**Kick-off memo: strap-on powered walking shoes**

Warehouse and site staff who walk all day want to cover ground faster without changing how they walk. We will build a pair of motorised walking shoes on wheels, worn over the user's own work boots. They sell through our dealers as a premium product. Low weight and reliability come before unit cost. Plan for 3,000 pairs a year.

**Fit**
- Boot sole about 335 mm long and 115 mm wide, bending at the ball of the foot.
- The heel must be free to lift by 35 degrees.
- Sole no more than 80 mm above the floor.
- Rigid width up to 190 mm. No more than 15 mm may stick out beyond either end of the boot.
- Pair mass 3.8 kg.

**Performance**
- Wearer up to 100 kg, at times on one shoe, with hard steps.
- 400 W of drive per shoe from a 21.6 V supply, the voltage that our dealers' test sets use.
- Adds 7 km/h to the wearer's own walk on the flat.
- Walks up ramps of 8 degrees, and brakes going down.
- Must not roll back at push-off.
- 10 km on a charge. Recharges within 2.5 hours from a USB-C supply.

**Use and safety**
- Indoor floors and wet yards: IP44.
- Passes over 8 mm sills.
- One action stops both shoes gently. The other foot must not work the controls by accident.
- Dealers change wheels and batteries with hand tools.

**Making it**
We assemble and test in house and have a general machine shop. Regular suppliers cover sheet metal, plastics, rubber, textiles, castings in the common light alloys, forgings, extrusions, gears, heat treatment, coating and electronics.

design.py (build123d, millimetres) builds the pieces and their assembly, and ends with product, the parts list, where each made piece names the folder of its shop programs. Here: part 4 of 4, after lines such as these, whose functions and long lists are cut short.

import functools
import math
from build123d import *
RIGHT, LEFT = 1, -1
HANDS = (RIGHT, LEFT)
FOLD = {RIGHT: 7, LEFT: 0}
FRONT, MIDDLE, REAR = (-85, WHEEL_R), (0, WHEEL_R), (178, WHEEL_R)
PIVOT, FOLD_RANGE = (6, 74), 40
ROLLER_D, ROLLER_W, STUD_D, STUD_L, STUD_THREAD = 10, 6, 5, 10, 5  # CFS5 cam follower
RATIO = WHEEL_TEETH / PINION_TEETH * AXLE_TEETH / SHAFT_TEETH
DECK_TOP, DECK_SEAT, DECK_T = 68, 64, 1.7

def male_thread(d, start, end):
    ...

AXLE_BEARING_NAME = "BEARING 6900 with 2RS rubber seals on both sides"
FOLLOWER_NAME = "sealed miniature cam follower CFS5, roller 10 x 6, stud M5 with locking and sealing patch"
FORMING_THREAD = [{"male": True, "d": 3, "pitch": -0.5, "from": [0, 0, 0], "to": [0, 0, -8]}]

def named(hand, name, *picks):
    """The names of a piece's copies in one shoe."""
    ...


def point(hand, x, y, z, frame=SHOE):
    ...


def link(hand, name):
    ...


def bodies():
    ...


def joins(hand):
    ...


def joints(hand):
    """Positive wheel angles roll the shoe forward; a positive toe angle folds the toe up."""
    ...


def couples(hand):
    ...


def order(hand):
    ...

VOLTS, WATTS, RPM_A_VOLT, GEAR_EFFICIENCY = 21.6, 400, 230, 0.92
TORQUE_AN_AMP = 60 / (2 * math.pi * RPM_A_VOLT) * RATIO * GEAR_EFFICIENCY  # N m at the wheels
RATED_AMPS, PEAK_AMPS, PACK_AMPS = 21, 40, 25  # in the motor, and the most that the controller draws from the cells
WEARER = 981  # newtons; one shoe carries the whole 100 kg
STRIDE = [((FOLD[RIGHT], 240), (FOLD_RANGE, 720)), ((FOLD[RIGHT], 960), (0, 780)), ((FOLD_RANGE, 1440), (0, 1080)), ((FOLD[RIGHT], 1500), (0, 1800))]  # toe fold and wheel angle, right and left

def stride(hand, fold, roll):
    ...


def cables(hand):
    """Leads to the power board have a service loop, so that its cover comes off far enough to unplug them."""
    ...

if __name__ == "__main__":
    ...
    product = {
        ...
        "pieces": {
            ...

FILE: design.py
            "Axle bearing inner": {"bought": AXLE_BEARING_NAME, "material": "bearing steel 100Cr6", "finish": "steel", "grams": 3},
            "Shaft bearing outer": {"bought": "BEARING 6900", "grams": 7},
            "Shaft bearing inner": {"bought": "BEARING 6900", "grams": 3},
            "Needle bearing": {"bought": "drawn cup needle roller bearing HK0606, 6 x 10 x 6", "material": "bearing steel 100Cr6", "finish": "steel", "grams": 1.5},
            "Roller clutch": {"bought": "one-way roller clutch bearing HF1216, packed with grease between the sealed bearings", "material": "steel", "finish": "steel", "grams": 11},
            "Lip seal": {"bought": "shaft seal 10 x 18 x 4", "material": "rubber NBR", "finish": "black rubber"},
            "Cell thermistor": {"bought": "self-adhesive film thermistor NTC 10k", "material": "PET", "finish": "#c98a2b plastic", "grams": 0.1},
            "Idler bearing": {"bought": "drawn cup needle roller bearing HK0608, 6 x 10 x 8", "material": "bearing steel 100Cr6", "finish": "steel", "grams": 2.1},
            "Gear pin": {"bought": "hardened and ground pin 6 h6 x 16", "material": "bearing steel 100Cr6", "finish": "steel"},
            "Plate dowel": {"bought": "ISO2338 3x8"},
            "Drive clip": {"bought": "DIN6799 7"},
            "Plate nut": {"bought": "CLINCH M3"},
            "Hinge stud": {"bought": FOLLOWER_NAME, "material": "bearing steel 100Cr6", "finish": "steel", "grams": 4, "threads": male_thread(STUD_D, STUD_THREAD - STUD_L, -STUD_L)},
            "Hinge roller": {"bought": FOLLOWER_NAME, "material": "bearing steel 100Cr6", "finish": "steel", "grams": 2},
            "Wheel screw": {"bought": "flanged button head screw M5 x 10, with locking patch", "material": "stainless steel 304", "finish": "stainless steel", "threads": male_thread(5, 0, -10)},
            "Leaf screw": {"bought": "flanged button head screw M4 x 10, with locking patch", "material": "stainless steel 304", "finish": "stainless steel", "threads": male_thread(4, 0, -10)},
            "Case screw": {"bought": "ISO7380 M3x8"},
            "Post screw": {"bought": "ISO7380 M3x14"},
            "Cover screw": {"bought": "ISO7380 M3x10"},
            "Pod front screw": {"bought": "ISO7380 M3x12 with a seal under the head"},
            "Pod screw": {"bought": "ISO7380 M3x8 with a seal under the head"},
            "Plate screw": {"bought": "ISO7380 M3x8"},
            "Motor screw": {"bought": "ISO7380 M3x8 with locking patch"},
            "Brake screw": {"bought": "thread-forming button head screw M3 x 8", "material": "bolt steel 23MnB4", "finish": "zinc steel", "threads": FORMING_THREAD},
            "Strap screw": {"bought": "ISO10642 M3x8"},
            "Deck screw": {"bought": "ISO10642 M4x10"},
            "Toe screw": {"bought": "ISO10642 M4x8"},
            "Module screw": {"bought": "thread-forming screw DIN 7500 C M3 x 8", "material": "bolt steel 23MnB4", "finish": "zinc steel", "threads": FORMING_THREAD},
            "Board screw": {"bought": "TAPPING 2.2x6.5"},
            "Wing rivet": {"bought": "RIVET 4x6", "material": "cold-heading steel C10C", "finish": "blackened steel"},
            "Slot rivet": {"bought": "RIVET 2.5x3", "material": "aluminium 5052-H32", "finish": "aluminium"},
            "Boot sole": {"bought": "work boot", "prop": True, "material": "rubber", "finish": "#5b5e5c rubber", "grams": 230},
            "Boot upper": {"bought": "work boot", "prop": True, "material": "leather", "finish": "#232726 leather", "grams": 210},
            "Boot toe sole": {"bought": "work boot, forepart", "prop": True, "material": "rubber", "finish": "#5b5e5c rubber", "grams": 120},
            "Boot toe cap": {"bought": "work boot, forepart", "prop": True, "material": "leather", "finish": "#232726 leather", "grams": 90},
        },
        "bodies": bodies(),
        "joins": [join for hand in HANDS for join in joins(hand)],
        "joints": [joint for hand in HANDS for joint in joints(hand)],
        "stops": [{"joint": link(hand, "toe hinge"), "at": end - FOLD[hand], "between": named(hand, "Hinge leaf", 0) + named(hand, "Hinge roller", 0)} for hand in HANDS for end in (0, FOLD_RANGE)],
        "couples": [couple for hand in HANDS for couple in couples(hand)],
        # 5.3 N m rated in walking, where each shoe drives half the time: 38 W of heat, as from 3.7 N m without a pause. The motor's base and its plate are bedded in thermal paste,
        # and lead it through the gear cover's land into both castings; the winding then stays near 100 C, and its thermistor cuts the current back over 120 C.
        # 10 N m for seconds, up to about 250 rpm, above which the cells' 25 A limit it; 754 rpm unloaded. The rear axle shares this drive
        "drives": [{"joint": link(hand, "middle wheels"), "by": named(hand, "Motor stator") + named(hand, "Motor rotor"),
                    "rated": round(RATED_AMPS * TORQUE_AN_AMP, 1), "peak": round(PEAK_AMPS * TORQUE_AN_AMP, 1), "speed": round(6 * RPM_A_VOLT * VOLTS / RATIO)} for hand in HANDS],
        # Supply of each shoe: six 30 A cells in series, 21.6 V, 3 Ah; 18.5 A at 400 W, and 25 A at most. Red and black leads to the power board's XT60 plug; white taps and the thermistor's pair to its second plug.
        # Power board: 40 A fuse, cell monitor, and two cut-off switches in the plus line; a 3.3 V rail, 50 mA, ahead of them for radio, inertial unit and lamps, which is off while the shoe is;
        # USB-C charger in one stage, 20 V 2.3 A in, 1.8 A and 24.7 V out.
        # Drive board: 21.6 V by an XT60 plug; bridge for 40 A; brake chopper, 5.2 A; 12 V gate rail, 30 mA; 3.3 V logic rail, 0.1 A. The grey link lead carries the serial line.
        # Motor: three phase leads (21 A, 40 A peak) from the bridge to its MR60 plug; grey lead to its JST GH plug for Hall sensors and thermistor.
        # Brake: there is no mechanical one; the motor brakes and holds. What full cells can't take, 130 W at most, goes by the chopper's Pico-Lock plug into four 50 W resistors in series on the housing.
        # Their thermistor's pair comes by the same plug; as the housing warms, the shoes slow to a stand.
        # The controller caps the speed, on the flat too, at what cells and resistors can brake at the time.
        # The light is the power and stop button: a press wakes the shoe, or ramps both down. Held for two seconds, it opens the discharge switch, which takes all supply from the drive board.
        "cables": [cable for hand in HANDS for cable in cables(hand)],
        "order": [step for hand in HANDS for step in order(hand)],
        "stands": False,
        "tools": [{"on": named(hand, "Rear deck")[0], "at": point(hand, REAR[0] / 2, 0, DECK_TOP), "payload_kg": 100} for hand in HANDS],
        "show": [
            {"light": True, "seconds": 0.3},
            *[{"move": {**stride(RIGHT, *right), **stride(LEFT, *left)}, "seconds": 1.4} for right, left in STRIDE],
        ],
        "carries": [{"on": named(hand, "Rear deck") + named(hand, "Heel plate"), "newtons": WEARER} for hand in HANDS] + [{"on": named(LEFT, "Toe tread"), "newtons": WEARER}],
        "spec": {"grams": 3800, "volts": VOLTS, "watts": WATTS, "ip": 44},
    }
